Hand-over note, after the customer visit

The customer is a toy maker that sells to retail chains, and wants a remote control rattlesnake for children from four years up. It should run over the floor with a living, weaving body and flick its tongue. The remote should look like the snake's egg. They plan 200,000 sets a year and put toys together by hand on their own lines.

**Snake**
- 330 to 450 mm long when stretched out, tongue included; head no more than 45 mm wide or high.
- The body must follow a circle 200 mm across its outside, to get round chair legs.
- At least 0.25 m/s on tiles, laminate and boards. Carpet is not asked for.
- 0.3 hours of running per charge, at a mean draw of 0.75 W.
- It must take their standard charging lead, made for one 3.7 V lithium cell: USB type A at 5 V, 4.2 V and 0.15 A out, barrel plug 2.5 mm across with a 0.7 mm pin, 9 mm long. Full within an hour.

**Remote**
- No more than 70 x 50 x 35 mm over everything.
- Go, left and right, from 5 m away indoors. Three sets must play in one room without disturbing each other.
- Runs on ordinary cells from a shop.

**Both**
- Snake and remote together weigh no more than 100 g, without the charging lead.
- They will fall off tables, 0.8 m high, and small hands will hold it back and grab its tongue while it runs.
- EN 71-1 and EN 62115 apply. No battery may be reached without a tool, and whatever holds the remote's battery door must not get lost when it is opened.

The maker has the usual toy shops: plastics of all kinds, rubber, die casting, presswork, wire and turned parts, sewing, painting, printing, electronics and packing. Suppliers bring motors, cells, switches, connectors, magnets, springs and fasteners.

# The design

## What the weave and the weight allow

The body must look alive, yet snake and remote share 100 g. A motor in each joint is the obvious way to make a wave. With 21 joints and the smallest useful motor at 1.35 g, that adds 28 g before any gears, and breaks the mass limit. So only the head is driven. Two wheels take turns to lead, the head swings from side to side, and passive links follow it as a wave. Unequal wheel speeds also steer, so no steering gear is needed.

## How short the links must be

Each hinge swings 14 degrees either way, until the rims meet at the flanks. For a 200 mm outside circle and a body 28.4 mm wide, the centre line may have a radius of about 85 mm. Links up to 2 x 85 x sin 7° = 20.7 mm long would do. I take 13.2 mm, because shorter links draw a smoother wave.

The head, a neck, nineteen segments and a tail give 380 mm without the tongue. The neck is the stiff place, 29.6 mm between hinges, so the first segment behind it has a pitch of only 6.2 mm.

From the second segment on, each link tucks a skirt into the link ahead and carries two 2.8 mm pegs in 3 mm holes. The neck has skirts and pegs at both ends, so the first segment has only holes. The upper peg hooks in and the ramped lower one snaps, so the chain needs no screws or pins. Each segment is one ABS moulding, from a tool with two halves and a side core for the hollow; the three that carry wheels also need a core pin for the axle's bore. The taper costs 16 different segments; only the four middle ones share a cavity.

## Why the body rolls

I estimate the head at 20 g, so each tyre carries about 0.1 N and can pull about 0.08 N at a friction of 0.8. The other 50 g, sliding on their belly at a friction of 0.3, would drag with 0.15 N, and one tyre could not tow them. On 5 mm wheels with 1 mm pins the drag falls to about 0.49 N x 0.3 x 1/5 = 0.03 N. Three pairs sit under segments 3, 8 and 14, and a single wheel under the tail.

## Two motors between two wheels

Coreless motors of 6 x 12 mm run from one lithium cell. End to end across the head they would reach 13.7 mm to each side, and wheels, clearance and walls would make the head about 43 mm wide. That passes the limit, but looks clumsy on a 28 mm body. Instead both lie across the middle on separate axes, one above the gears and one behind them. The gearbox is 18 mm wide over its side walls and the head 36 mm.

Three spur stages of module 0.3 give 26/9 x 31/10 x 30/10 = 26.9 to 1. At 14,500 rpm the motor turns a 22 mm wheel at about 540 rpm, or 0.62 m/s at the tread. Without the last stage it would be 1.9 m/s, too fast to steer.

Slowed to 13,900 rpm, the motor gives 0.125 mN m, and the wheel 0.125 x 26.9 x 0.73 = 2.5 mN m, or 0.22 N at the tread. That is well above what the tyre can grip. Stalled, a wheel gives about 10.5 mN m.

The gears are moulded acetal, quiet and at home on steel pins. The split ABS gearbox is drawn along the gear axes, so one mould half sets all the centres on its side. One steel axle keeps both wheels in line. It is fast in the left gear and free in the right one, so the wheels can differ in speed.

## A tongue without its own motor

A third motor would need a driver and room in a full head. A 14-tooth pinion on the axle turns a 36-tooth crank gear instead. Its pin, 2.5 mm off centre, runs in a slot in the tongue's root. The stroke is 5 mm, about 3.5 times a second when the left wheel runs at full speed.

If a child holds the tongue, the stalled motor puts 10.5 x 36/14 = 27 mN m on the crank, or 10.8 N at mid-stroke. The tongue is PP: a closed yoke and a deep stem are meant to take the force, though their stresses are not worked out yet, and the 1 mm blade bends aside in a bump.

## Cell, switch and socket in the neck

The run needs 0.75 W x 0.3 h = 0.225 Wh. A 75 mAh pouch cell holds 0.28 Wh. It stands upright in the neck, with the switch on one side and the charging socket on the other. Four screws close the neck, and a wall at each end of the cell keeps fingers out through the open skirts.

The switch joins the cell either to the board or to the socket, so the toy cannot run while it charges. Two leads, pinched in notches of the neck, cross near the head hinge's axis, where 14 degrees of swing hardly moves them. No wire runs behind the neck. The motors plug into the head board, and the supply has a three-pole plug that fits neither motor header.

The board reads each motor's current, and cuts off one that takes over 0.2 A for a second.

## Infrared, and an egg to send it

Radio would not need a line of sight, but it needs an aerial and radio approval at both ends. Infrared reaches across a room with one emitter at the egg's tip and one receiver under a dark dome on the snake's crown, where it sees all round. A three-position switch on the egg offers three channels, one for each set. All share the receiver's 38 kHz, so eggs that send at once garble each other. Each channel therefore needs its own pause between bursts, and these pauses have still to be worked out. The snake has no such switch, so its controller learns the channel. Once switched on, it takes that of the first egg whose left and right keys are held down together, and obeys no other until it is switched off. Any other snake still waiting would take the same egg, so in one room each is switched on and paired before the next.

Two AAA cells weigh about 23 g and would bring the set to 107 g. Three LR44 cells weigh 5.9 g and give 4.5 V. They lie behind a cover with a hook and one screw. The screw has a thin waist in a hole smaller than its thread, so it stays with the cover.

## Putting it together

1. Pins, gears, motors, crank and tongue go into the left gearbox half from one side. The right half closes on two spigots and is screwed. Wheels, board and motor plugs follow.
2. The drive drops into the lower head, and the neck's lower peg is set in its hole. The supply is plugged in, and the upper head closes over both with four screws from below.
3. The segments are hooked on in order and snapped. The support wheels are pinned from the side, and the glued tail goes on last.

For service, the head and egg open with a screwdriver. So does the neck, once it is out of the head and the first segment is levered off.

## Check against the brief

- **Length:** met, 380 mm and 393 mm with the tongue right out, between 330 and 450 mm.
- **Head:** met, under 37 mm wide and 34 mm high at the dome, where 45 mm is allowed.
- **Curve:** not shown yet. By the sum below the links just fit inside the circle. Laid on a circle, the links behind the head reach 176 mm across the outside before the neck hinge meets its stop. But the wheels stand 22 mm ahead of the head hinge, so in a steady turn that hinge meets its stop first, at a radius of about 150 mm if the neck keeps to the head's circle. A tighter turn needs the links behind to bow outward. Let the axle's middle run on a 73 mm radius, with the first three hinges at their stops. Measured from the circle's centre, the front hinge of segment 3 then lies 22 + 29.6 cos 14° + 6.2 cos 28° + 13.2 cos 42° = 66 mm back and 73 - 29.6 sin 14° - 6.2 sin 28° - 13.2 sin 42° = 54 mm out, or √(66² + 54²) = 85 mm away. With 12 mm of body outside it, that makes about 194 mm across, and the thicker links behind can turn further in. Whether the light head can push the links out that far must be worked out, from the tyres' 0.08 N each against the side friction of the wheels under segment 3, and then tested. If it cannot, the head hinge needs more than 14 degrees of swing.
- **Mass:** 90 g estimated, 70 for the snake and 20 for the remote; to be weighed.
- **Speed:** 0.31 m/s if one wheel drives while the other stands; to be tested.
- **Running time:** 0.28/0.75 = 0.37 h at the cell's nominal capacity; to be tested at a true mean of 0.75 W.
- **Charging:** the socket fits the lead. 75 mAh at 0.15 A takes half an hour plus the taper; to be tested.
- **Remote size:** met, 60 x 43 x 29 mm over the keys and the emitter, which stands 3 mm out of the tip; the limit is 70 x 50 x 35 mm.
- **Held tongue:** missed. The motor is cut off only after a second, and until then nothing limits the crank's force near the ends of its stroke.
- **Range, three sets together, falls, a held drive, and both standards:** to be tested, three sets together once the channels' pauses are worked out.
- **Batteries:** met as drawn. All lie behind screws, the remote's LR44 cells are sold in ordinary shops, and its cover keeps its screw. The fall tests must show that the shells stay shut.
- **Volume:** moulds and presswork suit 200,000 a year; not costed.

The weak spots are my own trade-offs:

- The tongue has no slip clutch. Near the ends of its stroke the crank's force rises above 10.8 N until something gives or the motor is cut off. So before release the tongue needs a link that yields at every crank angle, which the model still lacks. To be worked out are the force at which it yields, above the drag of a free tongue and below what small fingers, crank pin and yoke can bear, its travel of up to 5 mm either way, and its room in the full head.
- Nothing measures wheel speed, so unequal motors must be trimmed to run straight. At the end of the line each snake runs along a marked lane, and a test remote lowers the faster motor's drive in the controller's lasting memory until the snake keeps to it. Later wear can still pull it aside.
- The bearings of the support wheels hang 1.1 mm above the floor and will catch on taller edges. Their steep fronts need a ramp, which is not in the model yet.
- Grip is small because the head is light. If it proves too small for the tight turn, the head hinge must swing further.
- Links can be levered off, which is one more reason to keep the toy from children under three.

design.py (build123d, millimetres) builds the pieces and their assembly, and ends with product, the parts list, where each made piece names the folder of its shop programs. Its other words: bodies: what moves as one, the first standing still; joins: how the copies of a body hold; joints: a tree, each at 0 in the pose drawn; stops: copies that meet at the end of a range; loops: pins that close a linkage; couples: gears, screws, belts and cables; rolls: how it runs on the floor; cables: drawn only; order: each copy with the way it comes from, and how far; show: about six seconds of the product at work; along: threaded on before the wire is fixed; beside: lies by the product; yearly: how many are made in a year; spec: the ratings, loads, sizes and flows of such a product; drives: what moves each axis. Part 1 of 3:

FILE: design.py
"""Infrared rattlesnake with its egg remote.

Each link is drawn with x forward, z up from the floor and its front hinge as the z axis; the head's pieces stand about the head hinge.
The remote is drawn face up, with its tip toward +y and its seam at z = 0.
"""
import functools
import math
from bisect import bisect
from itertools import accumulate, pairwise

from build123d import *


# ---- Mouldings and screws
WALL = 1.2
DRAFT = 0.75
SHUT_OFF = 4  # the lean of an edge along which a mould's halves shut on each other
CORNER_R = 0.4  # inside the keys and the gearbox, where it leaves the gears' tips 0.15 with all end play taken up
SCREW_D, SCREW_L = 1.7, 7  # cross-head tapping screws
PILOT_D, CLEAR_D, WELL_D = 1.3, 1.9, 3.6
BOSS_D, WELL_BOSS_D = 3.6, 5.5
PILOT_DEPTH = 5.6
PIN_D, PIN_RUN, PIN_SEAT, PIN_TIGHT = 1, 1.08, 1.02, 0.98  # steel pins, and the bores that run on them, carry them and grip them
GATE_WELL, GATE_SUNK = 1.2, 0.25  # a wheel's pin gate lies this far below its running face

# ---- The chain of links
PITCH, NECK_PITCH, COLLAR_PITCH = 13.2, 29.6, 6.2  # hinge to hinge: a segment, the neck, the first segment
SEGMENTS = 19
MID = 12.8  # height of the body's widest line
BACK_POWER, BELLY_POWER = 2.1, 2.4  # fullness of the oval above and below it; 2 is an ellipse
# Half width, belly and back at each of the 21 hinges
GIRTHS = [(10.8, 4.5, 25), (10.9, 4.3, 24.8), (11.3, 4, 24.8), (11.6, 3.8, 24.9), (12, 3.5, 25), (12.6, 3.2, 25.1), (13.2, 2.9, 25.2),
          (13.7, 2.7, 25.2), (14, 2.6, 25.2), (14.2, 2.6, 25.1), (14.2, 2.6, 25.1), (14.2, 2.6, 25.1), (14.2, 2.6, 25.1), (14.2, 2.6, 25.1),
          (13.8, 2.8, 24.7), (13.1, 3.1, 24.1), (12.2, 3.4, 23.3), (11.1, 3.8, 22.4), (10, 4.1, 21.6), (9, 4.4, 20.7), (8.2, 4.6, 20)]
MIDDLE = (9, 10, 11, 12)  # these segments come from one cavity
RIM, GAP = 3, 0.5  # a rim lies this far behind its hinge, and the next link starts a gap further on
SWING = 14  # the rims meet at this angle, either way
PEG_D, PEG_HOLE = 2.8, 3
SNAP_SUNK, SNAP_LAND = 0.1, 0.5  # the lower peg ends this far inside the belly, in a land behind its ramp
HOOK_ANGLE = 24  # a link is hooked in at this tilt
LUG_REACH, LUG_TIP = 2.6, 1  # the skirt runs forward to a blunt lug round each peg
SKIRT_WALL, SKIRT_SIDE, SKIRT_PLAY = 1.2, 1.3, 0.2  # its wall, and its room at the flanks and at the pegs
SHOULDER = (-6.2, -7)  # where the skirt's bore widens to the segment's
SCALE_WIDTH, HEAD_SCALE_WIDTH, SCALE_PROUD = 2.5, 2.8, 0.25
BELLY_LINE = 7.5  # the scales end here

HEADING = -30
CRANK_ANGLE = 65  # past the point at which the tongue is right out
TURN = [-8, -13.5, -8, -12, -10.5, -8.5, -12, -11, -11.5, -11, -8.5, -12.5, -11.5, 12.5, 13.5, 13.5, 13, 11.5, 9.5, 12, 11]

# ---- Head: x, height and half width of the lip, half width and height of the brow line, crown, throat, and how sharply the brow is creased
HEAD_ROWS = [(-4, 12.8, 10.8, 7.8, 21.6, 25, 4.5, 0), (0.3, 12.4, 10.9, 7.9, 21.6, 25, 4.5, 0), (1.4, 12, 11.5, 8.4, 21.7, 25, 4.4, 0),
             (2.7, 11.5, 12.9, 9.9, 22.4, 25.2, 4.3, 0), (7, 10.7, 15.1, 11.7, 23.9, 26.5, 3.9, 0), (13, 10.2, 17.1, 12.8, 25.9, 29, 3.6, 0),
             (20, 10.4, 18.1, 13.1, 27.1, 31.1, 3.5, 0), (26, 11.6, 18, 13.2, 27.6, 32, 4, 15), (30, 12.8, 17.4, 13.5, 28, 32.3, 6.3, 55),
             (34, 14.3, 16.3, 14.2, 28.4, 32.3, 9.7, 90), (38, 15.9, 14.7, 12, 28.9, 32.2, 12.3, 60), (42, 17.5, 12.4, 8.6, 29.4, 31.8, 14.5, 45),
             (45.5, 19.1, 9.6, 5.6, 29.6, 31.2, 16.4, 35), (47.7, 20.1, 7.2, 4.2, 27.8, 29.1, 17.6, 20), (49.5, 20.7, 4.6, 3, 24.7, 25.5, 18.7, 0),
             (50.3, 20.9, 2.8, 1.9, 22.4, 22.9, 19.2, 0)]
THROAT_POWER = 2.7
HEAD_WALL, SEAM = 1.2, 0.1
EYE, EYE_D, EYE_STEM = (34, 11.5, 24.8), 5, 2  # the middle of the socket's floor
EYE_STEM_L = 0.9  # its end carries the gate, and lies in a bore that is open to the inside
BROW_ROLL = [(27.5, 12.2, 27.1), (31, 13, 27.9), (34.2, 13.5, 28.3), (38, 11.5, 28.6), (42, 8.1, 29.1), (45.1, 4.9, 29.5), (46.5, 0, 29.8)]
BROW_R = 0.8  # of that rounded ridge, which runs over the eyes and round the snout
CHEEK_LINE = [(3, 19), (13, 22.6), (23, 24.4), (28, 27.4), (34, 28.3), (38, 28.7), (45.5, 29.4)]  # under it, slides mould the cheeks from the sides
LIP_ARCH = (2.2, 1.5, 0.7)  # the notch over the tongue: half width, height, depth
PITS = [(42.5, 21.8, 1.5), (44.5, 26.5, 1)]  # heat pit and nostril: x, z, radius
DOME_X, DOME_D, DOME_TOP = 22.2, 5.2, 34
DOME_SEAT, DOME_FLANGE, DOME_WALL = 29.9, 7, 1  # its flange lies under the crown
RECEIVER_D, RECEIVER_H, RECEIVER_LEG, RECEIVER_HOLE = 3, 5.2, 1.27, 0.7  # stands on its legs with its lens in the dome
FRONT_SCREW, FRONT_JOINT = (41.5, 5.5), 20.4  # place in plan, and the height at which the two bosses meet
REAR_SCREW, REAR_JOINT = (7.8, 12), 10.6

# ---- Drive, with greased teeth and journals
MODULE, SHIFT, BACKLASH = 0.3, 0.3, 0.06
PINION_TIP, DEDENDUM = 0.9, 1.35  # in modules; the deep roots leave room for the play of the bores
MOTOR_TEETH, FIRST_TEETH, SECOND_TEETH, AXLE_TEETH, STEP_TEETH = 9, 26, 31, 30, 10  # 26.9 : 1
TONGUE_TEETH, CRANK_TEETH = 14, 36
WHEEL_D, WHEEL_W, WHEEL_Y, RIM_D, TREAD_RIBS = 22, 4, 9.9, 18, 24
TYRE_ROOM = 0.8  # ahead of and behind a tyre, whose radius grows by 0.2 as it is stretched on
TYRE_INSET = 0.4  # on each side, so that with all of a wheel's play its rubber clears the gearbox's pin pads and the head's cheek
AXLE = (22, WHEEL_D / 2)
AXLE_D, KNURL_D, AXLE_BORE, AXLE_L, KNURL_L = 1.5, 1.7, 1.62, 22, 12
JOURNAL_D, JOURNAL_PLAY, JOURNAL_FLATS, JOURNAL_END = 4, 0.1, 3.3, 12.7
MOTOR_D, MOTOR_L, MOTOR_SHAFT, MOTOR_SHAFT_L = 6, 12, 0.8, 1.7
PINION_CAP = (1.9, 0.9)  # closes a motor pinion's bore, and carries its gate
GEAR_PIN, PIN_FLOOR, PIN_PAD, PIN_FUNNEL = 18, 9.1, 9.6, 1.9  # its length, the floor of its seats, the pads behind them, and the right seat's mouth
MOTOR_GRIP = 2.8  # each half grips this much of a motor
BOX_HALF, BOX_INSIDE, BOX_WALL = 9, 7.8, 1
OUTER_GEARS, INNER_GEARS, FACE = 6.3, 4.7, 1.2  # where the two planes of wheels begin, and their face width
HUB_D, THRUST_D, END_PLAY, SPACER_D, SPACER_L = 3.6, 2.1, 0.1, 2.9, 8.8
FIRST_GATE, AXLE_GATE = 2.5, 2.6  # radii of the gates in these wheels' webs
WHEEL_SEAT = BOX_HALF + 0.2  # the shoulder that a wheel is pressed against
CRANK_Y, CRANK_THROW, CRANK_POST, CRANK_HUB, CRANK_HUB_D, CRANK_THRUST = 1.2, 2.5, 2.8, 3.6, 5.4, 3.9
CRANK_FACE, TONGUE_GEAR_Y = 1.8, 1.8  # the pinion begins this far out, so that the yoke passes it with all end play taken up
CRANK_PIN, CRANK_PIN_L = 1.8, 1.8  # it ends 0.4 inside the yoke, and so clears the rib behind it with all end play taken up
BOX_SCREWS, BOX_SEAT, BOX_PILOT = [(8.6, 8.6), (33.6, 21.7)], 4.8, 2.8
SPIGOT_D, SPIGOT_L = 3.4, 3.4  # round each screw; they line the halves up before motors and pins enter their seats
EAR = 1.2  # the gearbox's ears lie between the head's rear bosses
BOARD_Z, BOARD_T, BOARD_X, BOARD_TAB, BOARD_HALF = 24.6, 1, (12, 39), (23.5, 28.5), 7.6
WIRE_D = 0.6
PLUG_PITCH, HEADER_L, HEADER_H, PLUG_L, PLUG_FLOOR = 1.2, 4.3, 1.4, 3.3, 0.25  # JST ACH connectors, which are pressed home from above
# Poles, place, and the way the wires leave. The supply's plug has a third, empty pole, so that it fits no motor's header
HEADERS = {"supply": (3, (15, 0), 180), "left motor": (2, (20.6, -4.6), -90), "right motor": (2, (20.6, 4.6), 90)}
CHEEK_TOP, CHEEK_W = 26.8, 7.4  # the gearbox's cheeks, which hold the board

# ---- Tongue, measured from the crank pin
TONGUE_SLOPE, TONGUE_T, TONGUE_W = 9, 1, 2.9
TONGUE_NECK, TONGUE_FORK, TONGUE_TIP, TONGUE_SPREAD, TONGUE_CURL = 11.5, 30, 35, 2.4, 0.6
YOKE, YOKE_W = (3.1, 4.8), 2  # half axes and width of the closed oval round the crank pin
STEM_H, STEM_END = 2.2, 18  # the stem is this deep where it is guided, and runs out into the blade
GUIDE_PLAY = 0.3
TONGUE_STOP = 19.9  # a lug that meets the snout when the tongue is pulled

# ---- Neck
NECK_SCREWS, NECK_SEAT = [(x, y) for x in (-8.1, -21.5) for y in (-6.2, 6.2)], 10.8
NECK_MIDDLE = -NECK_PITCH / 2
CELL, CELL_HEAD, CELL_Z = (17, 6, 14), (2.5, 3.5, 12), 6.3  # pouch cell 601417, and the protection board at its front end
CELL_BAY, CELL_BAY_R = (20, 6.7), 0.8  # walled at both ends, with room for the pouch to swell; its bed is rounded along the sides
WALL_FOOT_R = 0.7  # where those walls meet the skirts
CELL_PAD, CELL_PAD_X = (10, 4, 4), -17.5  # foam that the shell's roof presses on the cell
LEAD_Y, LEAD_PINCH = 3.85, 0.1  # the cover pinches the two supply leads in notches of the front wall, as their strain relief
SWITCH, SWITCH_Y, SWITCH_Z, SWITCH_TRAVEL, SWITCH_KNOB = (7, 3.4, 3.5), -6.3, 7.8, 2, (1.5, 1.5, 2)
SOCKET, SOCKET_Y, SOCKET_Z, PLUG_D = (4.6, 4.4, 7.5), 6.6, 8.4, 2.5  # takes the 2.5 x 0.7 mm barrel plug

# ---- Support wheels
ROLLER_D, ROLLER_W, ROLLER_PIN, ROLLER_RUN, ROLLER_GATE = 5, 1.6, 6, 1.15, 1.35
ROLLER_SEGMENTS, ROLLER_X, ROLLER_AXLE = (3, 8, 14), -7.5, 10  # a pair of wheels on one axle under each
ROLLER_KNURL = 1.07  # the end of that axle which goes in last bites into its wheel, and so cannot walk out
ROLLER_Y = (ROLLER_AXLE - ROLLER_W) / 2
TAIL_ROLLER_X, FORK_Z = -13, 1.1

# ---- Tail: x, half width, belly, back; and the beads of the rattle: x, z, radius
TAIL_ROWS = [(-3, 8.2, 4.6, 20), (-12, 7.7, 4.8, 19.3), (-22, 7.1, 5.5, 18.7), (-28, 6.6, 6.4, 18.6), (-34, 5.4, 8.2, 18.5)]
RATTLE = [(-33.8, 13.2, 5.9), (-38.6, 14.3, 5.4), (-43.4, 15.9, 4.9), (-47.9, 17.9, 4.4), (-52.2, 20.3, 4)]
TAIL_DOWEL, DOWEL_D = (-20, 12), 1.6

# ---- Remote
EGG_R, EGG_BLUNT, EGG_TIP, EGG_FACE, EGG_BACK, EGG_WALL = 21.1, 24.5, 32.5, 15, 17, 2.2
EGG_TAPER = 0.13  # how much slimmer it is toward the tip
EGG_FLAT = -13  # the back is flat
EGG_LIP = 1.2
EGG_SCREWS = [(-11, 14.5), (11, 14.5), (0, -17.3)]
REMOTE_BOARD_Z, EGG_SEAT = 1.6, 0.3
REMOTE_BOARD = [(4.5, 26.7), (13.6, 17), (16, 6), (15.4, -11.9), (5, -20.3)]  # its right half
KEY_Y, KEY_SIZE, ARROW_Y = 17.3, (6.8, 9.2), 6.3
ARROW = [(4, 2.6), (8.6, 2.6), (8.6, 3.8), (14, 0)]  # its upper half
ARROW_X = 7.8  # where it presses its switch
WAVE, WAVE_W, WAVE_DEEP = (0.35, 6.6), 0.5, 0.3  # the winding groove in the forward key: sway and length, width, depth
KEY_PROUD, KEY_PLAY, KEY_SEAT, KEY_TRAVEL = 1, 0.2, 7, 0.25
KEY_FOOT = KEY_SEAT - 1.3  # the ears hang 0.3 under the guides, so that no key is held down
TACT, TACT_H = (4.2, 3.2, 1.7), 2.5  # tactile switch PTS810
LAMP_Y, LAMP_Z, EMITTER_Y = 25.2, 5, 27
LAMP_DISH = (26.3, 11.4, 3.1)  # the hollow round the lamp: y, z, radius
CHANNEL, CHANNEL_AT, CHANNEL_STEP = (2.6, 9.7, 1.4), (-13.3, -6), 1.5  # three-position switch PCM13
CHANNEL_PEGS, CHANNEL_HOLE, CHANNEL_TAB = (-2.5, 2.5), 0.9, (0.7, 0.6, 0.2)  # its locating pegs, their holes, and the four solder tabs of its frame
LEVER, LEVER_X, LEVER_PLAY = (5.7, 3, 3), CHANNEL_AT[0] - CHANNEL[0] / 2 - 0.3, 0.2
RUNNER, RUNNER_FORKS, FORK_PRONG = (1.8, 2), (0, 6), 1.4  # section of the lever's runner under the board, and the two forks that guide it
BUTTON_D, BUTTON_H = 11.6, 5.4  # LR44 cell
BAY, BAY_Y, BAY_FLOOR = (12, 16.5), 2.2, 0.2  # its end walls take the cells in a fall
NICHES = (7.2, 20.6)  # the contacts give way into these
COVER, COVER_Y, COVER_T, COVER_SCREW_Y = (15, 29.5), 3.5, 1.3, 15.3
COVER_SEAT, COVER_BOSS, COVER_PILOT = EGG_FLAT + 1.5, EGG_FLAT + 2.6, 9.6  # its screw's head is sunk
CAPTIVE_L, WAIST_D, WAIST_L, CAPTIVE_HOLE = 10, 1.15, 5.2, 1.35  # its waist floats in a hole smaller than its thread, so it stays with the cover
HOOK_W, HOOK_REACH, HOOK_T = 5, 0.9, 0.95  # the cover's hook; its tip carries the gate, and stands free inside the shell
COVER_RUN_OUT = 4  # the boss is bored clear this deep, so that the thread lets go before it meets the cover
CONTACT_T, CONTACT_W, CONTACT_TAIL, CONTACT_R = 0.12, 6.6, 5.8, 0.75
CONTACT_LEAN, CONTACT_BACK, CONTACT_LEGS = 5, 50, (3.4, 6, 2.2)  # as it sits
CONTACT_FREE = 9.5  # it is bent so many degrees further: 1 mm and 2.3 N on cells 5.4 high, 0.4 mm and 0.9 N on cells of 5.0
REMOTE_AT, REMOTE_TURN = (79, 42, 22.15), (51, -21, -22)

# ---- Charging lead, a bought unit that lies beside the remote
CHARGER, USB, USB_WINDOW = (34, 17, 8), (12, 12, 4.5), 2  # its housing, and the USB type A plug
GRIP_D, GRIP_L, BARREL_L, RELIEF_D, RELIEF_L, CORD_D = 6.5, 9.5, 9, 5.6, 5, 2  # the 2.5 x 0.7 barrel plug, the strain reliefs and the cord
CHARGER_AT, BARREL_AT, HANK_AT, HANK = (138, 78), (126, 2), (154, 34), (13, 30)

UP = (Align.CENTER, Align.CENTER, Align.MIN)
DOWN = (Align.CENTER, Align.CENTER, Align.MAX)
SLOPE = math.tan(math.radians(DRAFT))


def toward(start, distance, angle):
    return (start[0] + distance * math.cos(math.radians(angle)), start[1] + distance * math.sin(math.radians(angle)))


def centres(teeth, other):
    return MODULE * (teeth + other) / 2


# The gearbox's axes, as x and z
SECOND = toward(AXLE, centres(AXLE_TEETH, STEP_TEETH), 177)
FIRST = toward(SECOND, centres(SECOND_TEETH, STEP_TEETH), 115)
MOTORS = {1: toward(FIRST, centres(FIRST_TEETH, MOTOR_TEETH), 36), -1: toward(FIRST, centres(FIRST_TEETH, MOTOR_TEETH), 192)}  # left, right
CRANK = toward(AXLE, centres(TONGUE_TEETH, CRANK_TEETH), 55)
SLIDE = Pos(CRANK[0], 0, CRANK[1]) * Rot(0, -TONGUE_SLOPE, 0)  # x runs out along the tongue
PITCHES = [0, NECK_PITCH, COLLAR_PITCH] + [PITCH] * (SEGMENTS - 1)
CELLS_Z = BAY_FLOOR - 0.1 - BUTTON_D / 2
REMOTE_BOARD_TOP = REMOTE_BOARD_Z + BOARD_T
CHANNEL_Z = REMOTE_BOARD_TOP + CHANNEL[2] / 2
RUNNER_Z = REMOTE_BOARD_Z - LEVER_PLAY - RUNNER[1]  # its underside
GEAR_END = OUTER_GEARS + FACE  # the stepped gears' outer running faces
RECEIVER_Z = DOME_TOP - DOME_WALL - 0.1 - RECEIVER_H


# ---------------------------------------------------------------- Shapes that many pieces share


def post(at, d, length, way=(0, 0, 1), draft=DRAFT):
    """A round boss or core pin that is d across at its free end and widens toward its root."""
    plane = Plane(at, z_dir=way)
    if not draft:
        return Solid.make_cylinder(d / 2, length, plane)
    return Solid.make_cone(d / 2, d / 2 + length * math.tan(math.radians(draft)), length, plane)


def rib(at, size, length, way=(0, 0, 1), x_dir=(1, 0, 0), draft=DRAFT):
    """The same with a rectangular end."""
    plane, more = Plane(at, x_dir, way), 2 * length * math.tan(math.radians(draft))
    return Solid.make_loft([Wire.make_rect(*size, plane), Wire.make_rect(size[0] + more, size[1] + more, plane.offset(length))], ruled=True)


def pocket(at, r, depth, way):
    """A round room with draft, from its floor along way; a cove joins floor and wall."""
    floor, wall = (r - 0.9 * CORNER_R, 0), (r, 0.9 * CORNER_R)
    with BuildPart() as room:
        with BuildSketch(Plane.XZ):
            with BuildLine():
                Polyline(wall, (r + depth * SLOPE, depth), (0, depth), (0, 0), floor)
                RadiusArc(floor, wall, -CORNER_R)
            make_face()
        revolve(axis=Axis.Z)
    return Plane(at, z_dir=way) * room.part


def screw_well(x, y, seat, depth, hole=CLEAR_D):
    """The well for a screw that is driven upward against its seat, with the hole through the floor."""
    return post((x, y, seat), WELL_D, depth, (0, 0, -1)).fuse(post((x, y, seat - 0.5), hole, 3.2, draft=0))


def pilot(x, y, z, depth=PILOT_DEPTH):
    """A tapping screw's hole from z upward; tall bosses are cored deeper, against sink marks."""
    return post((x, y, z + depth), PILOT_D - 0.01 * depth, depth + 0.5, (0, 0, -1), 0.6)


def funnel(at, d, mouth, depth, way):
    """A lead-in at the mouth of a bore of diameter d, which runs along way."""
    return Solid.make_cone(mouth / 2, d / 2, depth, Plane(at, z_dir=way))


def gate_well(r, z, out):
    """The dimple for a pin gate, in a face at z that looks up (1) or down (-1)."""
    return post((0, r, z - out * GATE_SUNK), GATE_WELL, 2 * GATE_SUNK, (0, 0, out), 10)


def blend(a, b, share):
    return tuple(u + (v - u) * share for u, v in zip(a, b))


def path(points):
    """The length of a run of points, and a function that gives the point at a share of that length."""
    points = [tuple(p) for p in points]
    run = [0, *accumulate(math.dist(a, b) for a, b in pairwise(points))]

    def at(share):
        k = min(max(bisect(run, share * run[-1]) - 1, 0), len(points) - 2)
        return Vector(*blend(points[k], points[k + 1], (share * run[-1] - run[k]) / (run[k + 1] - run[k])))

    return run[-1], at


def arch(x, half, mid, to, power):
    """Half an oval across x, from the left flank over the height `to` to the right flank; it leans in from mid for draft."""
    high, spans = to - mid, 10
    lean = min(2 * SLOPE * abs(high), half / 4)
    fine = []
    for k in range(61):
        turn = math.pi * (1 - math.cos(math.pi * k / 60)) / 2
        rise = abs(math.sin(turn)) ** (2 / power) if 0 < k < 60 else 0
        fine.append((x, (half - lean * rise) * math.copysign(abs(math.cos(turn)) ** (2 / power), math.cos(turn)), mid + high * rise))
    length, at = path(fine)
    ways = [Vector(0, -lean, way * high).normalized() * (length / spans) for way in (1, -1)]
    return Edge.make_spline([at(k / spans) for k in range(spans + 1)], ways, parameters=list(range(spans + 1)), scale=False)


def oval(x, girth, mid=MID):
    half, belly, back = girth
    return Wire([arch(x, half, mid, back, BACK_POWER), arch(x, half, mid, belly, BELLY_POWER)])


def tube(*rows):
    """A solid through (x, girth) rows."""
    return Solid.make_loft([oval(*row) for row in rows], ruled=True)


def inset(girth, by, side=None):
    return (girth[0] - (by if side is None else side), girth[1] + by, girth[2] - by)


def narrowest(a, b):
    return (min(a[0], b[0]), max(a[1], b[1]), min(a[2], b[2]))


def flank(x, girth, mid=MID):
    """Points of an oval, from the spine down the left side to the belly."""
    back, belly = arch(x, girth[0], mid, girth[2], BACK_POWER), arch(x, girth[0], mid, girth[1], BELLY_POWER)
    return back.positions([0.5 - k / 40 for k in range(20)]) + belly.positions([k / 24 for k in range(13)])


def shingle(skin, length, width, pull):
    """One scale, which rises out of the skin toward the tail. The edge that looks toward the parting slopes along the pull of its mould half,
    so a scale grows shallower as the wall grows steeper; next to the parting there is none."""
    steep = skin.z_dir.dot(pull)
    if abs(steep) < 0.11:
        return []
    proud = SCALE_PROUD * min(1, 0.2 + 1.3 * abs(steep))
    top = Plane(skin.location * Pos(0, 0, 0.3 * proud) * Rot(0, math.degrees(1.35 * proud / length), 0))
    depth = proud + 0.09 + 0.25 * steep ** 4
    along, across = (pull.dot(axis) / pull.dot(top.z_dir) * depth / 2 for axis in (top.x_dir, top.y_dir))
    half = width / 2 - abs(across)
    long = (length / 2 - abs(along)) * math.sqrt(max(2 * half / width, 0))
    if min(half, long) < 0.2:
        return []
    face = Plane(top.location * Pos(along, across, 0))
    return [Solid.make_loft([Wire.make_ellipse(length / 2, width / 2, top.offset(-depth)), Wire.make_ellipse(long, half, face)], ruled=True)]


def scales(profile, rows, width, keep, sides=(1, -1), pull=lambda at: Vector(0, 0, 1)):
    """Staggered rows of scales. profile(share) gives the skin's points down the left side, from the front (0) to the back (1)."""
    step, pads = 1 / (rows + 0.2), []
    for row in range(rows):
        (total, here), (_, ahead), (_, behind) = (path(profile((row + 0.55 + shift) * step)) for shift in (0, -0.2, 0.2))
        for k in range(int(total / width)):
            s = (k + row % 2 / 2) * width / total
            at, forward = here(s), ahead(s) - behind(s)
            across = here(s + 0.5 / total) - here(s - 0.5 / total) if s else Vector(0, 1, 0)
            normal = forward.cross(across).normalized()
            lengthwise = across.cross(normal).normalized()
            length = min(2.9 * forward.dot(lengthwise), 1.5 * width)
            for side in sides if s else sides[:len(sides) - 1]:
                flip = lambda v: Vector(v.X, side * v.Y, v.Z)
                if keep(flip(at)):
                    pads += shingle(Plane(flip(at), flip(lengthwise), flip(normal)), length, 0.88 * width, pull(flip(at)))
    return Compound(pads)


def relief(hinge):
    """How steeply both rims of a hinge fall back toward the flanks, so that they meet there at the full swing."""
    return math.tan((math.radians(SWING) - GAP / GIRTHS[hinge][0]) / 2)


def plan_cut(left_half):
    """An upright prism on a symmetric plan, with draft both ways from the widest line."""
    with BuildPart() as cut:
        with BuildSketch(Plane.XY.offset(MID)):
            Polygon(*left_half, *[(x, -y) for x, y in reversed(left_half) if y], align=None)
        extrude(amount=24, both=True, taper=DRAFT)
    return cut.part


def between_rims(front, front_fall, rear, rear_fall):
    return plan_cut([(front, 0), (front - 22 * front_fall, 22), (rear + 22 * rear_fall, 22), (rear, 0)])


def ring_wall(hinge):
    """The wall round a hinge's holes: 1.5 where the body is stout, and thinner in the small rings, which must spring over the pegs."""
    _, belly, back = GIRTHS[hinge]
    return max(1.1, round((back - belly) / 15, 1)) if hinge else HEAD_WALL


def room_girths(hinge):
    """The room inside the link that ends at this hinge: at its shoulder and at its rear rim."""
    front, rear = (inset(girth, ring_wall(hinge)) for girth in (blend(GIRTHS[max(hinge - 1, 0)], GIRTHS[hinge], 0.25), GIRTHS[hinge]))
    return inset(narrowest(front, rear), 0.13), rear


def skirt_girth(hinge):
    return inset(blend(*room_girths(hinge), 0.4), SKIRT_PLAY, SKIRT_SIDE)


def skirt(hinge, skin):
    """The skirt that tucks into the neighbouring link, with a lug and a peg above and below. The upper peg hooks in and the lower one snaps;
    its square rear side takes the pull. The head's shells close over both pegs of the first skirt."""
    girth, wall, r = skirt_girth(hinge), ring_wall(hinge), PEG_D / 2
    with BuildPart() as part:
        add(tube((LUG_REACH + 1, girth), (SHOULDER[0] - 1, girth)))
        add(plan_cut([(LUG_REACH, LUG_TIP), (-0.3, girth[0] + 1), (SHOULDER[0], girth[0] + 1)]), mode=Mode.INTERSECT)
        for out, root, bore in ((1, girth[2] - 0.6, skin[2] - wall), (-1, girth[1] + 0.6, skin[1] + wall)):
            snaps = hinge > 0 and out < 0
            with BuildPart() as peg:
                with BuildSketch(Plane.XY.offset(root)):
                    Circle(r)
                extrude(amount=bore + out * (wall - (SNAP_SUNK if snaps else 0.05)) - root)
                if not snaps:
                    chamfer(peg.edges().group_by(Axis.Z)[-(out > 0)], 0.3)
            if snaps:
                with BuildSketch(Plane.XZ):  # the ramp runs on through the lug's tip
                    foot, land = (r + 0.1, bore + 0.12), (SNAP_LAND - r, bore - wall + SNAP_SUNK)
                    tip, heel = blend(land, foot, 1.55), blend(land, foot, -0.2)
                    Polygon(tip, heel, (tip[0], heel[1]), align=None)
                extrude(amount=2 * PEG_D, both=True, mode=Mode.SUBTRACT)
    return part.part


def skin_at(hinge):
    """The girth of the link that carries a hinge's holes, at those holes."""
    return blend(GIRTHS[hinge], GIRTHS[max(hinge - 1, 0)], RIM / PITCH)


def peg_holes(x):
    return post((x, 0, -1), PEG_HOLE, 40, draft=0)


def body_scales(hinge, front, front_fall, rear, rear_fall, rows, holes=(), heights=(BELLY_LINE, 30)):
    """The scales of the link behind a hinge; the rows close up toward the flanks, as the rims do."""
    ends = [[tuple(p) for p in flank(x, GIRTHS[k])] for x, k in ((front, hinge), (rear, hinge + 1))]

    def profile(share):
        share += (1 - share) * 0.35 / (front - rear)  # the first row starts clear of the rim
        fall = rear_fall * share - front_fall * (1 - share)
        return [blend(a, b, share + fall * a[1] / (rear - front)) for a, b in zip(*ends)]

    return scales(profile, rows, SCALE_WIDTH, lambda p: heights[0] < p.Z < heights[1] and all(math.hypot(p.X - x, p.Y) > 3 or p.Z < MID for x in holes))


def link_skin(hinge, front, rear):
    ends = [(front + 1, blend(GIRTHS[hinge], GIRTHS[hinge + 1], 1 / (rear - front))), (rear - 1, blend(GIRTHS[hinge + 1], GIRTHS[hinge], 1 / (rear - front)))]
    return tube(*ends)


# ---------------------------------------------------------------- Body segments


def segment_room(n, grow=0.0):
    """The hollow of segment n, which one side core forms from behind."""
    front, rear = room_girths(n + 1)
    if n == 1:
        return tube((RIM + 2, inset(front, -grow)), (-COLLAR_PITCH - RIM - 2, inset(rear, -grow)))
    bore = narrowest(inset(skirt_girth(n), SKIRT_WALL - 0.1), inset(front, 0.3))
    rows = [(LUG_REACH + 2, inset(bore, 0.14)), (SHOULDER[0] + grow, bore), (SHOULDER[1] + grow, front), (-PITCH - RIM - 2, blend(front, rear, 1.2))]
    return tube(*[(x, inset(girth, -grow)) for x, girth in rows])


def keel(n):
    """The axle's bearing under the belly, between the two support wheels."""
    top = GIRTHS[n][1] + 0.9
    with BuildPart() as bearing:
        with BuildSketch(Plane.XZ):
            Polygon((ROLLER_X - 1.4, FORK_Z), (ROLLER_X + 1.4, FORK_Z), (ROLLER_X + 2.3, top), (ROLLER_X - 2.3, top), align=None)
        extrude(amount=ROLLER_Y, both=True)
    return bearing.part


@functools.cache
def make_segment(n):
    front = RIM if n == 1 else -RIM - GAP
    rear = -PITCHES[n + 1] - RIM
    holes = [0, -COLLAR_PITCH] if n == 1 else [-PITCH]
    with BuildPart() as segment:
        add(link_skin(n, front, rear))
        add(between_rims(front, relief(n), rear, relief(n + 1)), mode=Mode.INTERSECT)
        if n > 1:
            add(skirt(n, skin_at(n)))
        add(segment_room(n), mode=Mode.SUBTRACT)
        add([peg_holes(x) for x in holes], mode=Mode.SUBTRACT)
        if n in ROLLER_SEGMENTS:
            add(keel(n))
            add([rib((ROLLER_X, side * ROLLER_Y, 9), (ROLLER_D + 0.5, ROLLER_W + 0.25), 9, (0, 0, -1)) for side in (1, -1)], mode=Mode.SUBTRACT)
            add(post((ROLLER_X, -ROLLER_AXLE, ROLLER_D / 2), ROLLER_RUN, 2 * ROLLER_AXLE, (0, 1, 0), 0), mode=Mode.SUBTRACT)
    return segment.part.fuse(body_scales(n, front, relief(n), rear, relief(n + 1), 4, holes))


def make_roller():
    """Pressed on its axle."""
    with BuildPart() as roller:
        Cylinder(ROLLER_D / 2, ROLLER_W)
        fillet(roller.edges().filter_by(GeomType.CIRCLE), 0.4)
        Hole(PIN_TIGHT / 2)
        add([funnel((0, 0, out * ROLLER_W / 2), PIN_TIGHT, PIN_D + 0.2, 0.15, (0, 0, -out)) for out in (1, -1)], mode=Mode.SUBTRACT)
        add(gate_well(ROLLER_GATE, ROLLER_W / 2, 1), mode=Mode.SUBTRACT)
    return roller.part


# ---------------------------------------------------------------- Neck

NECK_FRONT, NECK_REAR = -RIM - GAP, -NECK_PITCH + RIM + GAP
NECK_ENDS = (Location(), Pos(-NECK_PITCH, 0, 0) * Rot(0, 0, 180))


def neck_room(grow=0.0):
    bores = [inset(skirt_girth(k), SKIRT_WALL) for k in (0, 1)]
    main = [inset(GIRTHS[k], ring_wall(1)) for k in (0, 1)]
    step = SHOULDER[0] + 0.6 + grow
    rows = [(LUG_REACH + 2, bores[0]), (step, bores[0]), (step - 0.5, main[0]), (-NECK_PITCH - step + 0.5, main[1]), (-NECK_PITCH - step, bores[1]),
            (-NECK_PITCH - LUG_REACH - 2, bores[1])]
    return tube(*[(x, inset(girth, -grow)) for x, girth in rows])


@functools.cache
def neck_tube():
    """The neck has a skirt and pegs at both ends."""
    with BuildPart() as neck:
        add(link_skin(0, NECK_FRONT, NECK_REAR))
        add(between_rims(NECK_FRONT, relief(0), NECK_REAR, relief(1)), mode=Mode.INTERSECT)
        add([end * skirt(k, GIRTHS[k]) for k, end in enumerate(NECK_ENDS)])
        add(neck_room(), mode=Mode.SUBTRACT)
    return neck.part


def neck_fittings(*solids):
    """Bosses and ribs, ended inside the neck's wall."""
    return solids[0].fuse(*solids[1:]) & neck_room(0.45)


def neck_walls(way):
    """The two end walls that shut the cell in, from the seam up (1) or down (-1)."""
    return [rib((NECK_MIDDLE + end * (CELL_BAY[0] + WALL + 0.1) / 2, 0, MID), (WALL, 2 * GIRTHS[0][0]), 12, (0, 0, way)) for end in (1, -1)]


def wall_feet(half):
    """The edges along which the end walls stand in the skirts' bores."""
    out = CELL_BAY[0] / 2 + WALL
    backs = [face for face in half.faces() if abs(face.normal_at().X) > 0.99 and out < abs(face.center().X - NECK_MIDDLE) < out + 0.25]
    return [edge for face in backs for edge in face.edges() if edge.bounding_box().size.Z > 1]


def cell_bay():
    bay = rib((NECK_MIDDLE, 0, CELL_Z), (CELL_BAY[0] - 0.2, CELL_BAY[1] - 0.05), 10)
    return bay.fillet(CELL_BAY_R, bay.edges().filter_by(Axis.X).group_by(Axis.Z)[0])


def make_neck_shell():
    up = 14
    with BuildPart() as shell:
        add(neck_tube())
        split(bisect_by=Plane.XY.offset(MID), keep=Keep.TOP)
        add(neck_fittings(*[post((x, y, MID), BOSS_D, up) for x, y in NECK_SCREWS],
                          *[rib((x, y * 1.4, MID), (2.4, 4), up) for x, y in NECK_SCREWS],
                          *neck_walls(1),
                          rib((NECK_MIDDLE - 1.25, SWITCH_Y - 0.3, SWITCH_Z + SWITCH[2]), (1, 3), up),
                          rib((NECK_MIDDLE, SOCKET_Y + 2, SOCKET_Z + SOCKET[2]), (1, 6), up)))
        add([pilot(x, y, MID, 7.4) for x, y in NECK_SCREWS], mode=Mode.SUBTRACT)
        with Locations(*[(NECK_MIDDLE + (CELL_BAY[0] + WALL) / 2, side * LEAD_Y, MID) for side in (1, -1)]):
            Box(WALL + 0.4, WIRE_D + LEAD_PINCH, 2 * (WIRE_D - LEAD_PINCH), mode=Mode.SUBTRACT)
    return shell.part.fuse(body_scales(0, NECK_FRONT, relief(0), NECK_REAR, relief(1), 9, heights=(MID + 1.3, 30)))


def make_neck_cover():
    with BuildPart() as cover:
        add(neck_tube())
        split(bisect_by=Plane.XY.offset(MID), keep=Keep.BOTTOM)
        down = (0, 0, -1)
        add(neck_fittings(*[post((x, y, MID), WELL_BOSS_D, 9, down) for x, y in NECK_SCREWS],
                          *neck_walls(-1),
                          rib((NECK_MIDDLE, 0, MID - 1.5), (13, 23), 8, down),  # holds switch and socket
                          rib((NECK_MIDDLE, 0, CELL_Z + 0.3), (CELL_BAY[0] + 0.4, CELL_BAY[1] + 5), 4, down)))  # the cell's flat bed
        fillet(wall_feet(cover), WALL_FOOT_R)
        add(cell_bay(), mode=Mode.SUBTRACT)
        add([screw_well(x, y, NECK_SEAT, 8) for x, y in NECK_SCREWS], mode=Mode.SUBTRACT)
        for y, z, size in ((SWITCH_Y, SWITCH_Z, SWITCH), (SOCKET_Y, SOCKET_Z, SOCKET)):  # pockets
            add(rib((NECK_MIDDLE, y, z), (size[0] + 0.1, size[1] + 0.1), 4), mode=Mode.SUBTRACT)
        add(rib((NECK_MIDDLE, SWITCH_Y, SWITCH_Z - 1), (SWITCH[0] - 1, SWITCH[1] - 0.2), 5, down), mode=Mode.SUBTRACT)  # finger recess
        with Locations((NECK_MIDDLE, SWITCH_Y, SWITCH_Z)):
            Box(SWITCH_KNOB[0] + SWITCH_TRAVEL + 0.4, SWITCH_KNOB[1] + 0.4, 3, mode=Mode.SUBTRACT)
        add(post((NECK_MIDDLE, SOCKET_Y, SOCKET_Z + 0.1), PLUG_D + 0.4, 6, down), mode=Mode.SUBTRACT)
    return cover.part.fuse(body_scales(0, NECK_FRONT, relief(0), NECK_REAR, relief(1), 9, heights=(9.3, MID - 1.3)))


# ---------------------------------------------------------------- Tail


def tail_row(x):
    rows = TAIL_ROWS[::-1]
    return smooth_row(rows, [row[0] for row in rows], x)[1:]


def tail_section(x, by=0.0):
    girth = tail_row(x)
    return x, inset(girth, by), (girth[1] + girth[2]) / 2 + 0.4


def tail_room(grow=0.0):
    bore, wall = inset(skirt_girth(20), SKIRT_WALL - grow), WALL + 0.1 - grow
    rows = [(LUG_REACH + 2, bore, MID), (SHOULDER[0] + 0.8, bore, MID), *[tail_section(x, wall) for x in (SHOULDER[0], -12, -17, -22, -28)]]
    rows += [(x, (r - wall - 0.6, z - r + wall + 0.9, z + r - wall - 0.9), z) for x, z, r in RATTLE]
    return tube(*rows)


def tail_wheel_well(grow=0.0):
    return rib((TAIL_ROLLER_X, ROLLER_W / 2 + 0.2 + grow, 3.5), (ROLLER_D + 0.5 + 2 * grow, 7), 3, (0, -1, 0))


@functools.cache
def tail_half():
    """The left half, without its dowel."""
    first, last = TAIL_ROWS[0][0], TAIL_ROWS[-1][0]
    with BuildPart() as tail:
        add(Solid.make_loft([oval(*tail_section(first + (last - first) * k / 8)) for k in range(9)]))
        add(between_rims(-RIM - GAP, relief(20), -70, 0), mode=Mode.INTERSECT)
        for x, z, r in RATTLE:
            with Locations((x, 0, z)):
                Sphere(r, rotation=(90, 0, 0))
        add(skirt(20, skin_at(20)))
        with BuildSketch(Plane.XZ):  # the wheel's fork
            Polygon((TAIL_ROLLER_X - 1.3, FORK_Z), (TAIL_ROLLER_X + 1.3, FORK_Z), (TAIL_ROLLER_X + 2.5, 6), (TAIL_ROLLER_X - 2.5, 6), align=None)
        extrude(amount=ROLLER_PIN / 2 + 1.1, both=True, taper=DRAFT)
        add(tail_room(), mode=Mode.SUBTRACT)
        split(bisect_by=Plane.XZ, keep=Keep.BOTTOM)
        add(tail_wheel_well(), mode=Mode.SUBTRACT)
        add(post((TAIL_ROLLER_X, 0, ROLLER_D / 2), ROLLER_RUN, ROLLER_PIN / 2 + 0.3, (0, 1, 0), 0), mode=Mode.SUBTRACT)
        x, z = TAIL_DOWEL
        add(post((x, 0, z), BOSS_D, tail_row(x)[0] - 0.6, (0, 1, 0)))
    profile = lambda share: flank(*tail_section(-RIM - 2 + share * (RATTLE[0][0] + 4 + RIM + 2)))
    return tail.part.fuse(scales(profile, 10, SCALE_WIDTH - 0.2, lambda p: p.Z > BELLY_LINE + 0.5 and p.Y > 1.3, (1,), lambda at: Vector(0, 1, 0)))


def make_tail_left():
    x, z = TAIL_DOWEL
    with BuildPart() as half:
        add(tail_half())
        add(post((x, -2, z), DOWEL_D, 2.5, (0, 1, 0), 0))
    return half.part


def make_tail_right():
    x, z = TAIL_DOWEL
    with BuildPart() as half:
        add(mirror(tail_half(), Plane.XZ, mode=Mode.PRIVATE))
        add(post((x, -2.5, z), DOWEL_D + 0.15, 3, (0, 1, 0), 0), mode=Mode.SUBTRACT)
    return half.part


# ---------------------------------------------------------------- Head


def smooth_row(rows, marks, mark):
    """The row at a mark between the rows' own, on curves that pass through them and never overshoot."""
    k = min(max(bisect(marks, mark) - 1, 0), len(rows) - 2)
    rate = lambda i: [(v - u) / (marks[i + 1] - marks[i]) for u, v in zip(rows[i], rows[i + 1])]
    slope = lambda i: [2 * p * q / (p + q) if p * q > 0 else 0 for p, q in zip(rate(max(i - 1, 0)), rate(min(i, len(rows) - 2)))]
    h = marks[k + 1] - marks[k]
    t = (mark - marks[k]) / h
    return tuple((1 + 2 * t) * (1 - t) ** 2 * a + t * (1 - t) ** 2 * h * p + t * t * (3 - 2 * t) * b + t * t * (t - 1) * h * q
                 for a, b, p, q in zip(rows[k], rows[k + 1], slope(k), slope(k + 1)))


HEAD_MARKS = [0, *accumulate(math.hypot(b[0] - a[0], b[2] - a[2], b[5] - a[5]) for a, b in pairwise(HEAD_ROWS))]


def head_row(share):
    return smooth_row(HEAD_ROWS, HEAD_MARKS, share * HEAD_MARKS[-1])


@functools.cache
def head_rows(wall=0.0):
    """Rows at even steps; with a wall, those of the room inside, which has no overhang."""
    if not wall:
        return [head_row(k / 39) for k in range(40)]
    fine, rows = [head_row(k / 400) for k in range(401)], []
    last = HEAD_ROWS[-1][0] - wall - 0.5
    for row in [r for r in head_rows() if r[0] < last - 0.4] + [min(fine, key=lambda r: abs(r[0] - last))]:
        near = [(r, math.sqrt(wall ** 2 - (r[0] - row[0]) ** 2)) for r in fine if abs(r[0] - row[0]) < wall]
        under = lambda column, share: min(r[column] - share * by for r, by in near)
        hollow = max(row[7] - 25, 0) / 65  # under the brow
        rows.append((row[0], row[1], under(2, 1), under(3, 0.8 + row[7] / 200) - 1.6 * hollow, under(4, 0.7), under(5, 1),
                     min(max(r[6] + by for r, by in near), row[1] - 0.3), min(row[7], 42)))
    return [(rows[0][0] - 1, *rows[0][1:]), *rows[1:]]


def skull_edges(x, lip, half, brow_y, brow_z, crown, throat, crease):
    """Left cheek, crown and right cheek."""
    fall = math.atan(2.3 * (crown - brow_z) / brow_y)
    rise = fall + math.radians(crease)
    reach, span = 0.35 * math.hypot(half - brow_y, brow_z - lip), math.hypot(brow_y, crown - brow_z)
    cheek = [(half, lip), (half - 0.06 * reach, lip + reach), (brow_y + reach * math.cos(rise), brow_z - reach * math.sin(rise)), (brow_y, brow_z)]
    left, right = (Edge.make_bezier(*[Vector(x, side * y, z) for y, z in cheek]) for side in (1, -1))
    ways = [Vector(0, -math.cos(fall), way * math.sin(fall)) * (1.05 * span) for way in (1, -1)]
    return [left, Edge.make_spline([Vector(x, brow_y, brow_z), Vector(x, 0, crown), Vector(x, -brow_y, brow_z)], ways, parameters=[0, 1, 2], scale=False), right]


@functools.cache
def head_half(side, wall=0.0):
    """The head above (1) or below (-1) the lip; with a wall, the room in it, which reaches past the lip."""
    sections = []
    for x, lip, half, *upper, throat, crease in head_rows(wall):
        lip -= side if wall else SEAM * (side < 0)
        edges = skull_edges(x, lip, half, *upper, throat, crease) if side > 0 else [arch(x, half, lip, throat, THROAT_POWER)]
        sections.append(Wire([*edges, Edge.make_line((x, -half, lip), (x, half, lip))]))
    return Solid.make_loft(sections)


def head_scales():
    def profile(share):
        left, crown, _ = skull_edges(*head_row(0.865 - 0.84 * share))
        return crown.positions([0.5 - k / 24 for k in range(12)]) + left.positions([1 - k / 16 for k in range(17)])

    def keep(p):
        row = min(head_rows(), key=lambda r: abs(r[0] - p.X))
        on_brow = brow_line().distance_to(p) < BROW_R + 0.8
        at_eye = math.hypot(p.X - EYE[0], 1.2 * (p.Z - EYE[2])) < 4.7 and abs(p.Y) > 8 and p.Z < row[4]
        at_pit = any(math.hypot(p.X - x, p.Z - z) < r + 1.2 and p.Z < row[4] for x, z, r in PITS)
        at_hole = math.hypot(p.X - DOME_X, p.Y) < DOME_D / 2 + 1.6 or math.hypot(p.X, p.Y) < PEG_HOLE / 2 + 1.8
        in_nape = 0 < p.X < 3.8 and abs(p.Y) > 6
        return p.Z > row[1] + 1.8 and not (on_brow or at_eye or at_pit or at_hole or in_nape)

    def pull(p):
        line = smooth_row(CHEEK_LINE, [x for x, _ in CHEEK_LINE], p.X)[1]
        return Vector(0, math.copysign(1, p.Y), 0) if p.X > CHEEK_LINE[0][0] and abs(p.Y) > 5 and p.Z < line else Vector(0, 0, 1)

    return scales(profile, 18, HEAD_SCALE_WIDTH, keep, pull=pull)


@functools.cache
def brow_line():
    return Edge.make_spline([Vector(at) for at in BROW_ROLL + [(x, -y, z) for x, y, z in BROW_ROLL[-2::-1]]])


def head_screws():
    return [(x, side * y, joint) for (x, y), joint in ((FRONT_SCREW, FRONT_JOINT), (REAR_SCREW, REAR_JOINT)) for side in (1, -1)]


def head_seat(x):
    """The height of a head screw's seat."""
    return FRONT_JOINT - 1.7 if x == FRONT_SCREW[0] else REAR_JOINT - 1.1


def mouth(grow=0.0):
    wide, high = TONGUE_W + 2 * (GUIDE_PLAY + grow), TONGUE_T + GUIDE_PLAY + 2 * grow
    return SLIDE * Solid.make_box(12, wide, high, Plane((16, -wide / 2, -high / 2)))


def lip_arch(grow=0.0):
    half, high, deep = LIP_ARCH
    x = HEAD_ROWS[-1][0] - deep - grow
    with BuildSketch(Plane.YZ.offset(x)) as notch:
        with Locations((0, HEAD_ROWS[-1][1])):
            Ellipse(half + grow, high + grow)
    return notch.sketch.face()


def head_shell(side):
    with BuildPart() as shell:
        add(head_half(side))
        add(between_rims(70, 0, -RIM, relief(0)), mode=Mode.INTERSECT)
        add(head_half(side, HEAD_WALL), mode=Mode.SUBTRACT)
        add([peg_holes(0), mouth()], mode=Mode.SUBTRACT)
    return shell.part


def cheek_point(x, z):
    """Where the left cheek is at that x and height."""
    row = min((head_row(k / 400) for k in range(401)), key=lambda r: abs(r[0] - x))
    return min(skull_edges(*row)[0].positions([k / 40 for k in range(41)]), key=lambda p: abs(p.Z - z))

def make_upper_head():
    eye_x, eye_y, eye_z = EYE
    with BuildPart() as head:
        add(head_shell(1))
        for k in range(25):
            along = brow_line() % (k / 24)
            with BuildSketch(Plane(brow_line() @ (k / 24), along.cross(Vector(0, 0, -1)), along)):
                Circle(BROW_R)
        loft()
        extrude(lip_arch(), 2, mode=Mode.SUBTRACT)
        ends = [(x, y, joint + (EAR if x == REAR_SCREW[0] else -0.6)) for x, y, joint in head_screws()]  # the front bosses are spigots
        with BuildPart():
            add([post(end, BOSS_D, 20) for end in ends])
            for side in (1, -1):
                add(rib((REAR_SCREW[0], side * (REAR_SCREW[1] + 2.4), REAR_JOINT + EAR + 1), (2.4, 4), 15))
                add(rib((eye_x, side * (eye_y + 2), eye_z - EYE_D / 2 - 1), (EYE_D + 2, 6.4), 12))  # backs the eye's socket
                add(rib((sum(BOARD_TAB) / 2, side * (BOX_HALF + 0.6), BOARD_Z + BOARD_T), (1.2, 4), 7))  # holds the board's tab down on the gearbox
            add(post((DOME_X, 0, DOME_SEAT), DOME_FLANGE + 0.4, 3))
            add(head_half(1, HEAD_WALL / 2), mode=Mode.INTERSECT)
        add([pilot(*end, 8.6) for end in ends], mode=Mode.SUBTRACT)
        add([post((DOME_X, 0, DOME_SEAT - 0.5), DOME_D + 0.15, 4, draft=0), post((DOME_X, 0, DOME_SEAT), DOME_FLANGE + 0.2, 2, (0, 0, -1))], mode=Mode.SUBTRACT)
        for side in (1, -1):
            add(post((eye_x, side * eye_y, eye_z), EYE_D + 0.1, 6, (0, side, 0), 3), mode=Mode.SUBTRACT)
            add(post((eye_x, side * (eye_y - 1.5), eye_z), EYE_STEM + 0.2, 2, (0, side, 0), 0), mode=Mode.SUBTRACT)
            for x, z, r in PITS:
                at = cheek_point(x, z)
                with Locations((at.X + 0.5 * r, side * (at.Y + 0.55 * r), at.Z + 0.15 * r)):
                    Sphere(r, mode=Mode.SUBTRACT)
        add(head_scales())
    return head.part


def gearbox_bed(grow=0.0):
    """The jaw is eased under the gearbox's two lowest corners."""
    return [post((x, -WHEEL_Y, z), 2 * (r + BOX_WALL + 0.1 + grow), 2 * WHEEL_Y, (0, 1, 0), 0) for (x, z), r in gear_pockets()[:2]]


def make_lower_head():
    down = (0, 0, -1)
    with BuildPart() as jaw:
        add(head_shell(-1))
        with BuildPart():
            add([post(at, WELL_BOSS_D, 10, down) for at in head_screws()])
            add([rib((AXLE[0], side * (WHEEL_Y + WHEEL_W + 2.55), AXLE[1] - 0.6), (1.2, 3.9), 6, down) for side in (1, -1)])  # keep the wheels on
            add(head_half(-1, HEAD_WALL / 2), mode=Mode.INTERSECT)
        add([post((x, y, joint), WELL_BOSS_D, 3.6, down) for x, y, joint in head_screws()[:2]])
        for x, y, joint in head_screws():
            add(screw_well(x, y, head_seat(x), 9), mode=Mode.SUBTRACT)
            if x == FRONT_SCREW[0]:
                add(post((x, y, joint - 0.6), BOSS_D + 0.2, 2, draft=0), mode=Mode.SUBTRACT)
        rear, front = AXLE[0] - WHEEL_D / 2 - TYRE_ROOM / 2, AXLE[0] + WHEEL_D / 2 + TYRE_ROOM
        for side in (1, -1):  # the wheel slots; behind each, the screw's boss is eased round the tyre
            add(rib(((rear + front) / 2, side * (WHEEL_Y + WHEEL_W / 2), AXLE[1] + 3), (front - rear, WHEEL_W + 0.8), 12, down), mode=Mode.SUBTRACT)
            add(post((AXLE[0], side * WHEEL_Y, AXLE[1]), WHEEL_D + 2 * TYRE_ROOM, WHEEL_W, (0, side, 0), 0), mode=Mode.SUBTRACT)
        add(gearbox_bed(), mode=Mode.SUBTRACT)
    return jaw.part


def make_eye():
    with BuildPart() as eye:
        with BuildSketch(Plane.XZ):
            with BuildLine():
                Polyline((EYE_D / 2, 0.4), (EYE_D / 2, 0), (EYE_STEM / 2, 0), (EYE_STEM / 2 - 0.1, -EYE_STEM_L), (0, -EYE_STEM_L), (0, EYE_D / 2 + 0.4))
                RadiusArc((0, EYE_D / 2 + 0.4), (EYE_D / 2, 0.4), EYE_D / 2)
            make_face()
        revolve(axis=Axis.Z)
    return eye.part


def make_dome():
    """Drawn from the face of its flange; a chamfer leads the receiver in."""
    r, bore, band = DOME_D / 2, DOME_D / 2 - DOME_WALL, DOME_TOP - DOME_SEAT - DOME_D / 2
    with BuildPart() as dome:
        with BuildSketch(Plane.XZ):
            with BuildLine():
                Polyline((r, band), (r, 0), (DOME_FLANGE / 2, 0), (DOME_FLANGE / 2, -DOME_WALL), (bore + 0.5, -DOME_WALL), (bore, -0.4), (bore, band))
                RadiusArc((bore, band), (0, band + bore), -bore)
                Line((0, band + bore), (0, band + r))
                RadiusArc((0, band + r), (r, band), r)
            make_face()
        revolve(axis=Axis.Z)
    return dome.part


def tongue_spine():
    """The tongue's middle line from the side: straight where it is guided, and curled up toward the tips."""
    return [(0, 0), (TONGUE_FORK - 1, 0), (TONGUE_TIP + 1, TONGUE_CURL)]


def yoke_slot(grow=0.0):
    with BuildSketch(Plane.XZ) as slot:
        SlotCenterToCenter(2 * CRANK_THROW + 0.1, CRANK_PIN + GUIDE_PLAY + 2 * grow, rotation=90)
    return slot.sketch.face()


def make_tongue():
    """Yoke and stem bear the stalled motor, and the thin blade bends aside in a bump."""
    root, under = YOKE[0] - 1, TONGUE_T / 2 - STEM_H
    half = [(root, YOKE_W / 2 - 0.05), (TONGUE_NECK, YOKE_W / 2 - 0.05), (TONGUE_NECK + 3, TONGUE_W / 2), (TONGUE_FORK - 7, TONGUE_W / 2),
            (TONGUE_FORK - 1, TONGUE_W / 2 - 0.2), (TONGUE_TIP, TONGUE_SPREAD + 0.2), (TONGUE_TIP + 0.2, TONGUE_SPREAD - 0.4)]
    with BuildPart() as tongue:
        with BuildSketch() as plan:
            Polygon(*half, (TONGUE_FORK, 0), *[(x, -y) for x, y in reversed(half)], align=None)
            fillet(plan.vertices().filter_by_position(Axis.X, TONGUE_FORK - 2, TONGUE_TIP + 1), 0.28)
        extrude(amount=2, both=True)
        with BuildSketch(Plane.XZ):
            with BuildLine():
                for way in (1, -1):
                    spine = [(x, z + way * TONGUE_T / 2) for x, z in tongue_spine()]
                    Line(*spine[:2])
                    TangentArc(spine[1], spine[2], tangent=(1, 0))
                for x, z in tongue_spine()[::2]:
                    Line((x, z - TONGUE_T / 2), (x, z + TONGUE_T / 2))
            make_face()
            Polygon((0, 0), (0, under), (TONGUE_NECK, under), (STEM_END, -TONGUE_T / 2), (STEM_END, 0), align=None)
        extrude(amount=4, both=True, mode=Mode.INTERSECT)
        add(rib((TONGUE_STOP - 1, 0, TONGUE_T / 2 + 1.3), (2, 2), 1.5, (0, 0, -1)))
        with BuildPart():
            with BuildSketch(Plane.XZ):
                Ellipse(*YOKE)
            extrude(amount=YOKE_W, both=True)
            with BuildSketch():
                Rectangle(4 * YOKE[0], YOKE_W)
            extrude(amount=YOKE[1] + 1, both=True, taper=DRAFT, mode=Mode.INTERSECT)
        extrude(yoke_slot(), YOKE_W, both=True, mode=Mode.SUBTRACT)
    return tongue.part


# ---------------------------------------------------------------- Gearbox


def tooth_shift(teeth):
    return SHIFT if teeth < 17 else -SHIFT


def tip_radius(teeth):
    return MODULE * (teeth / 2 + (PINION_TIP if teeth < 17 else 1) + tooth_shift(teeth))


def pocket_radius(teeth):
    return tip_radius(teeth) + 0.25


def gear_outline(teeth, z=0.0):
    """Involute teeth of 20 degrees, the first on +x."""
    pressure, shift = math.radians(20), tooth_shift(teeth)
    pitch, tip = MODULE * teeth / 2, tip_radius(teeth)
    base, root = pitch * math.cos(pressure), pitch - MODULE * (DEDENDUM - shift)
    involute = lambda r: math.tan(angle := math.acos(min(1, base / r))) - angle
    thickness = MODULE * (math.pi / 2 + 2 * shift * math.tan(pressure)) - BACKLASH
    half = lambda r: math.degrees(thickness / 2 / pitch + involute(pitch) - involute(r))
    radii, edges = (root, (max(base, root) + tip) / 2, tip), []
    for k in range(teeth):
        rising, falling = ([(*toward((0, 0), r, 360 * k / teeth + way * half(r)), z) for r in radii] for way in (-1, 1))
        following = (*toward((0, 0), root, 360 * (k + 1) / teeth - half(root)), z)
        edges += [Edge.make_three_point_arc(*rising), Edge.make_line(rising[2], falling[2]), Edge.make_three_point_arc(*falling[::-1]),
                  Edge.make_line(falling[0], following)]
    return Face(Wire(edges))


def make_first_gear():
    """Like all gears it is drawn along z, from the gearbox's middle outward."""
    inner = SPACER_L / 2 + END_PLAY / 2
    with BuildPart() as gear:
        extrude(gear_outline(FIRST_TEETH, OUTER_GEARS), FACE, dir=(0, 0, 1))
        extrude(gear_outline(STEP_TEETH, inner), OUTER_GEARS - inner, dir=(0, 0, 1))
        Hole(PIN_RUN / 2)
        add(gate_well(FIRST_GATE, GEAR_END, 1), mode=Mode.SUBTRACT)
    return gear.part


def make_spacer():
    """Keeps the two first gears apart on their pin."""
    with BuildPart() as spacer:
        with BuildSketch():
            Circle(SPACER_D / 2)
        extrude(amount=SPACER_L / 2, both=True, taper=DRAFT)
        Hole(PIN_RUN / 2)
    return spacer.part


def make_second_gear():
    """The two meet at their narrow thrust rings; the gate lies on the step behind the ring."""
    step = END_PLAY / 2 + GATE_SUNK
    with BuildPart() as gear:
        extrude(gear_outline(SECOND_TEETH, INNER_GEARS), FACE, dir=(0, 0, 1))
        extrude(gear_outline(STEP_TEETH, INNER_GEARS + FACE), GEAR_END - INNER_GEARS - FACE, dir=(0, 0, 1))
        add(post((0, 0, step), HUB_D, INNER_GEARS - step))
        add(post((0, 0, END_PLAY / 2), THRUST_D, GATE_SUNK, draft=0))
        Hole(PIN_RUN / 2)
    return gear.part


def make_motor_pinion():
    """It is pressed on until the shaft meets the floor of its bore."""
    start = MOTOR_L / 2 + 0.15
    with BuildPart() as pinion:
        extrude(gear_outline(MOTOR_TEETH, start), GEAR_END - start, dir=(0, 0, 1))
        with Locations((0, 0, GEAR_END)):
            Cylinder(PINION_CAP[0] / 2, PINION_CAP[1], align=UP)
        add(post((0, 0, MOTOR_L / 2), MOTOR_SHAFT - 0.02, MOTOR_SHAFT_L, draft=0), mode=Mode.SUBTRACT)
    return pinion.part


def journal_flats(z, length, play=0.0):
    with BuildPart() as end:
        with BuildSketch(Plane.XY.offset(z)):
            Circle((JOURNAL_D + play) / 2)
            Rectangle(JOURNAL_FLATS + play, 2 * JOURNAL_D, mode=Mode.INTERSECT)
        extrude(amount=length)
    return end.part
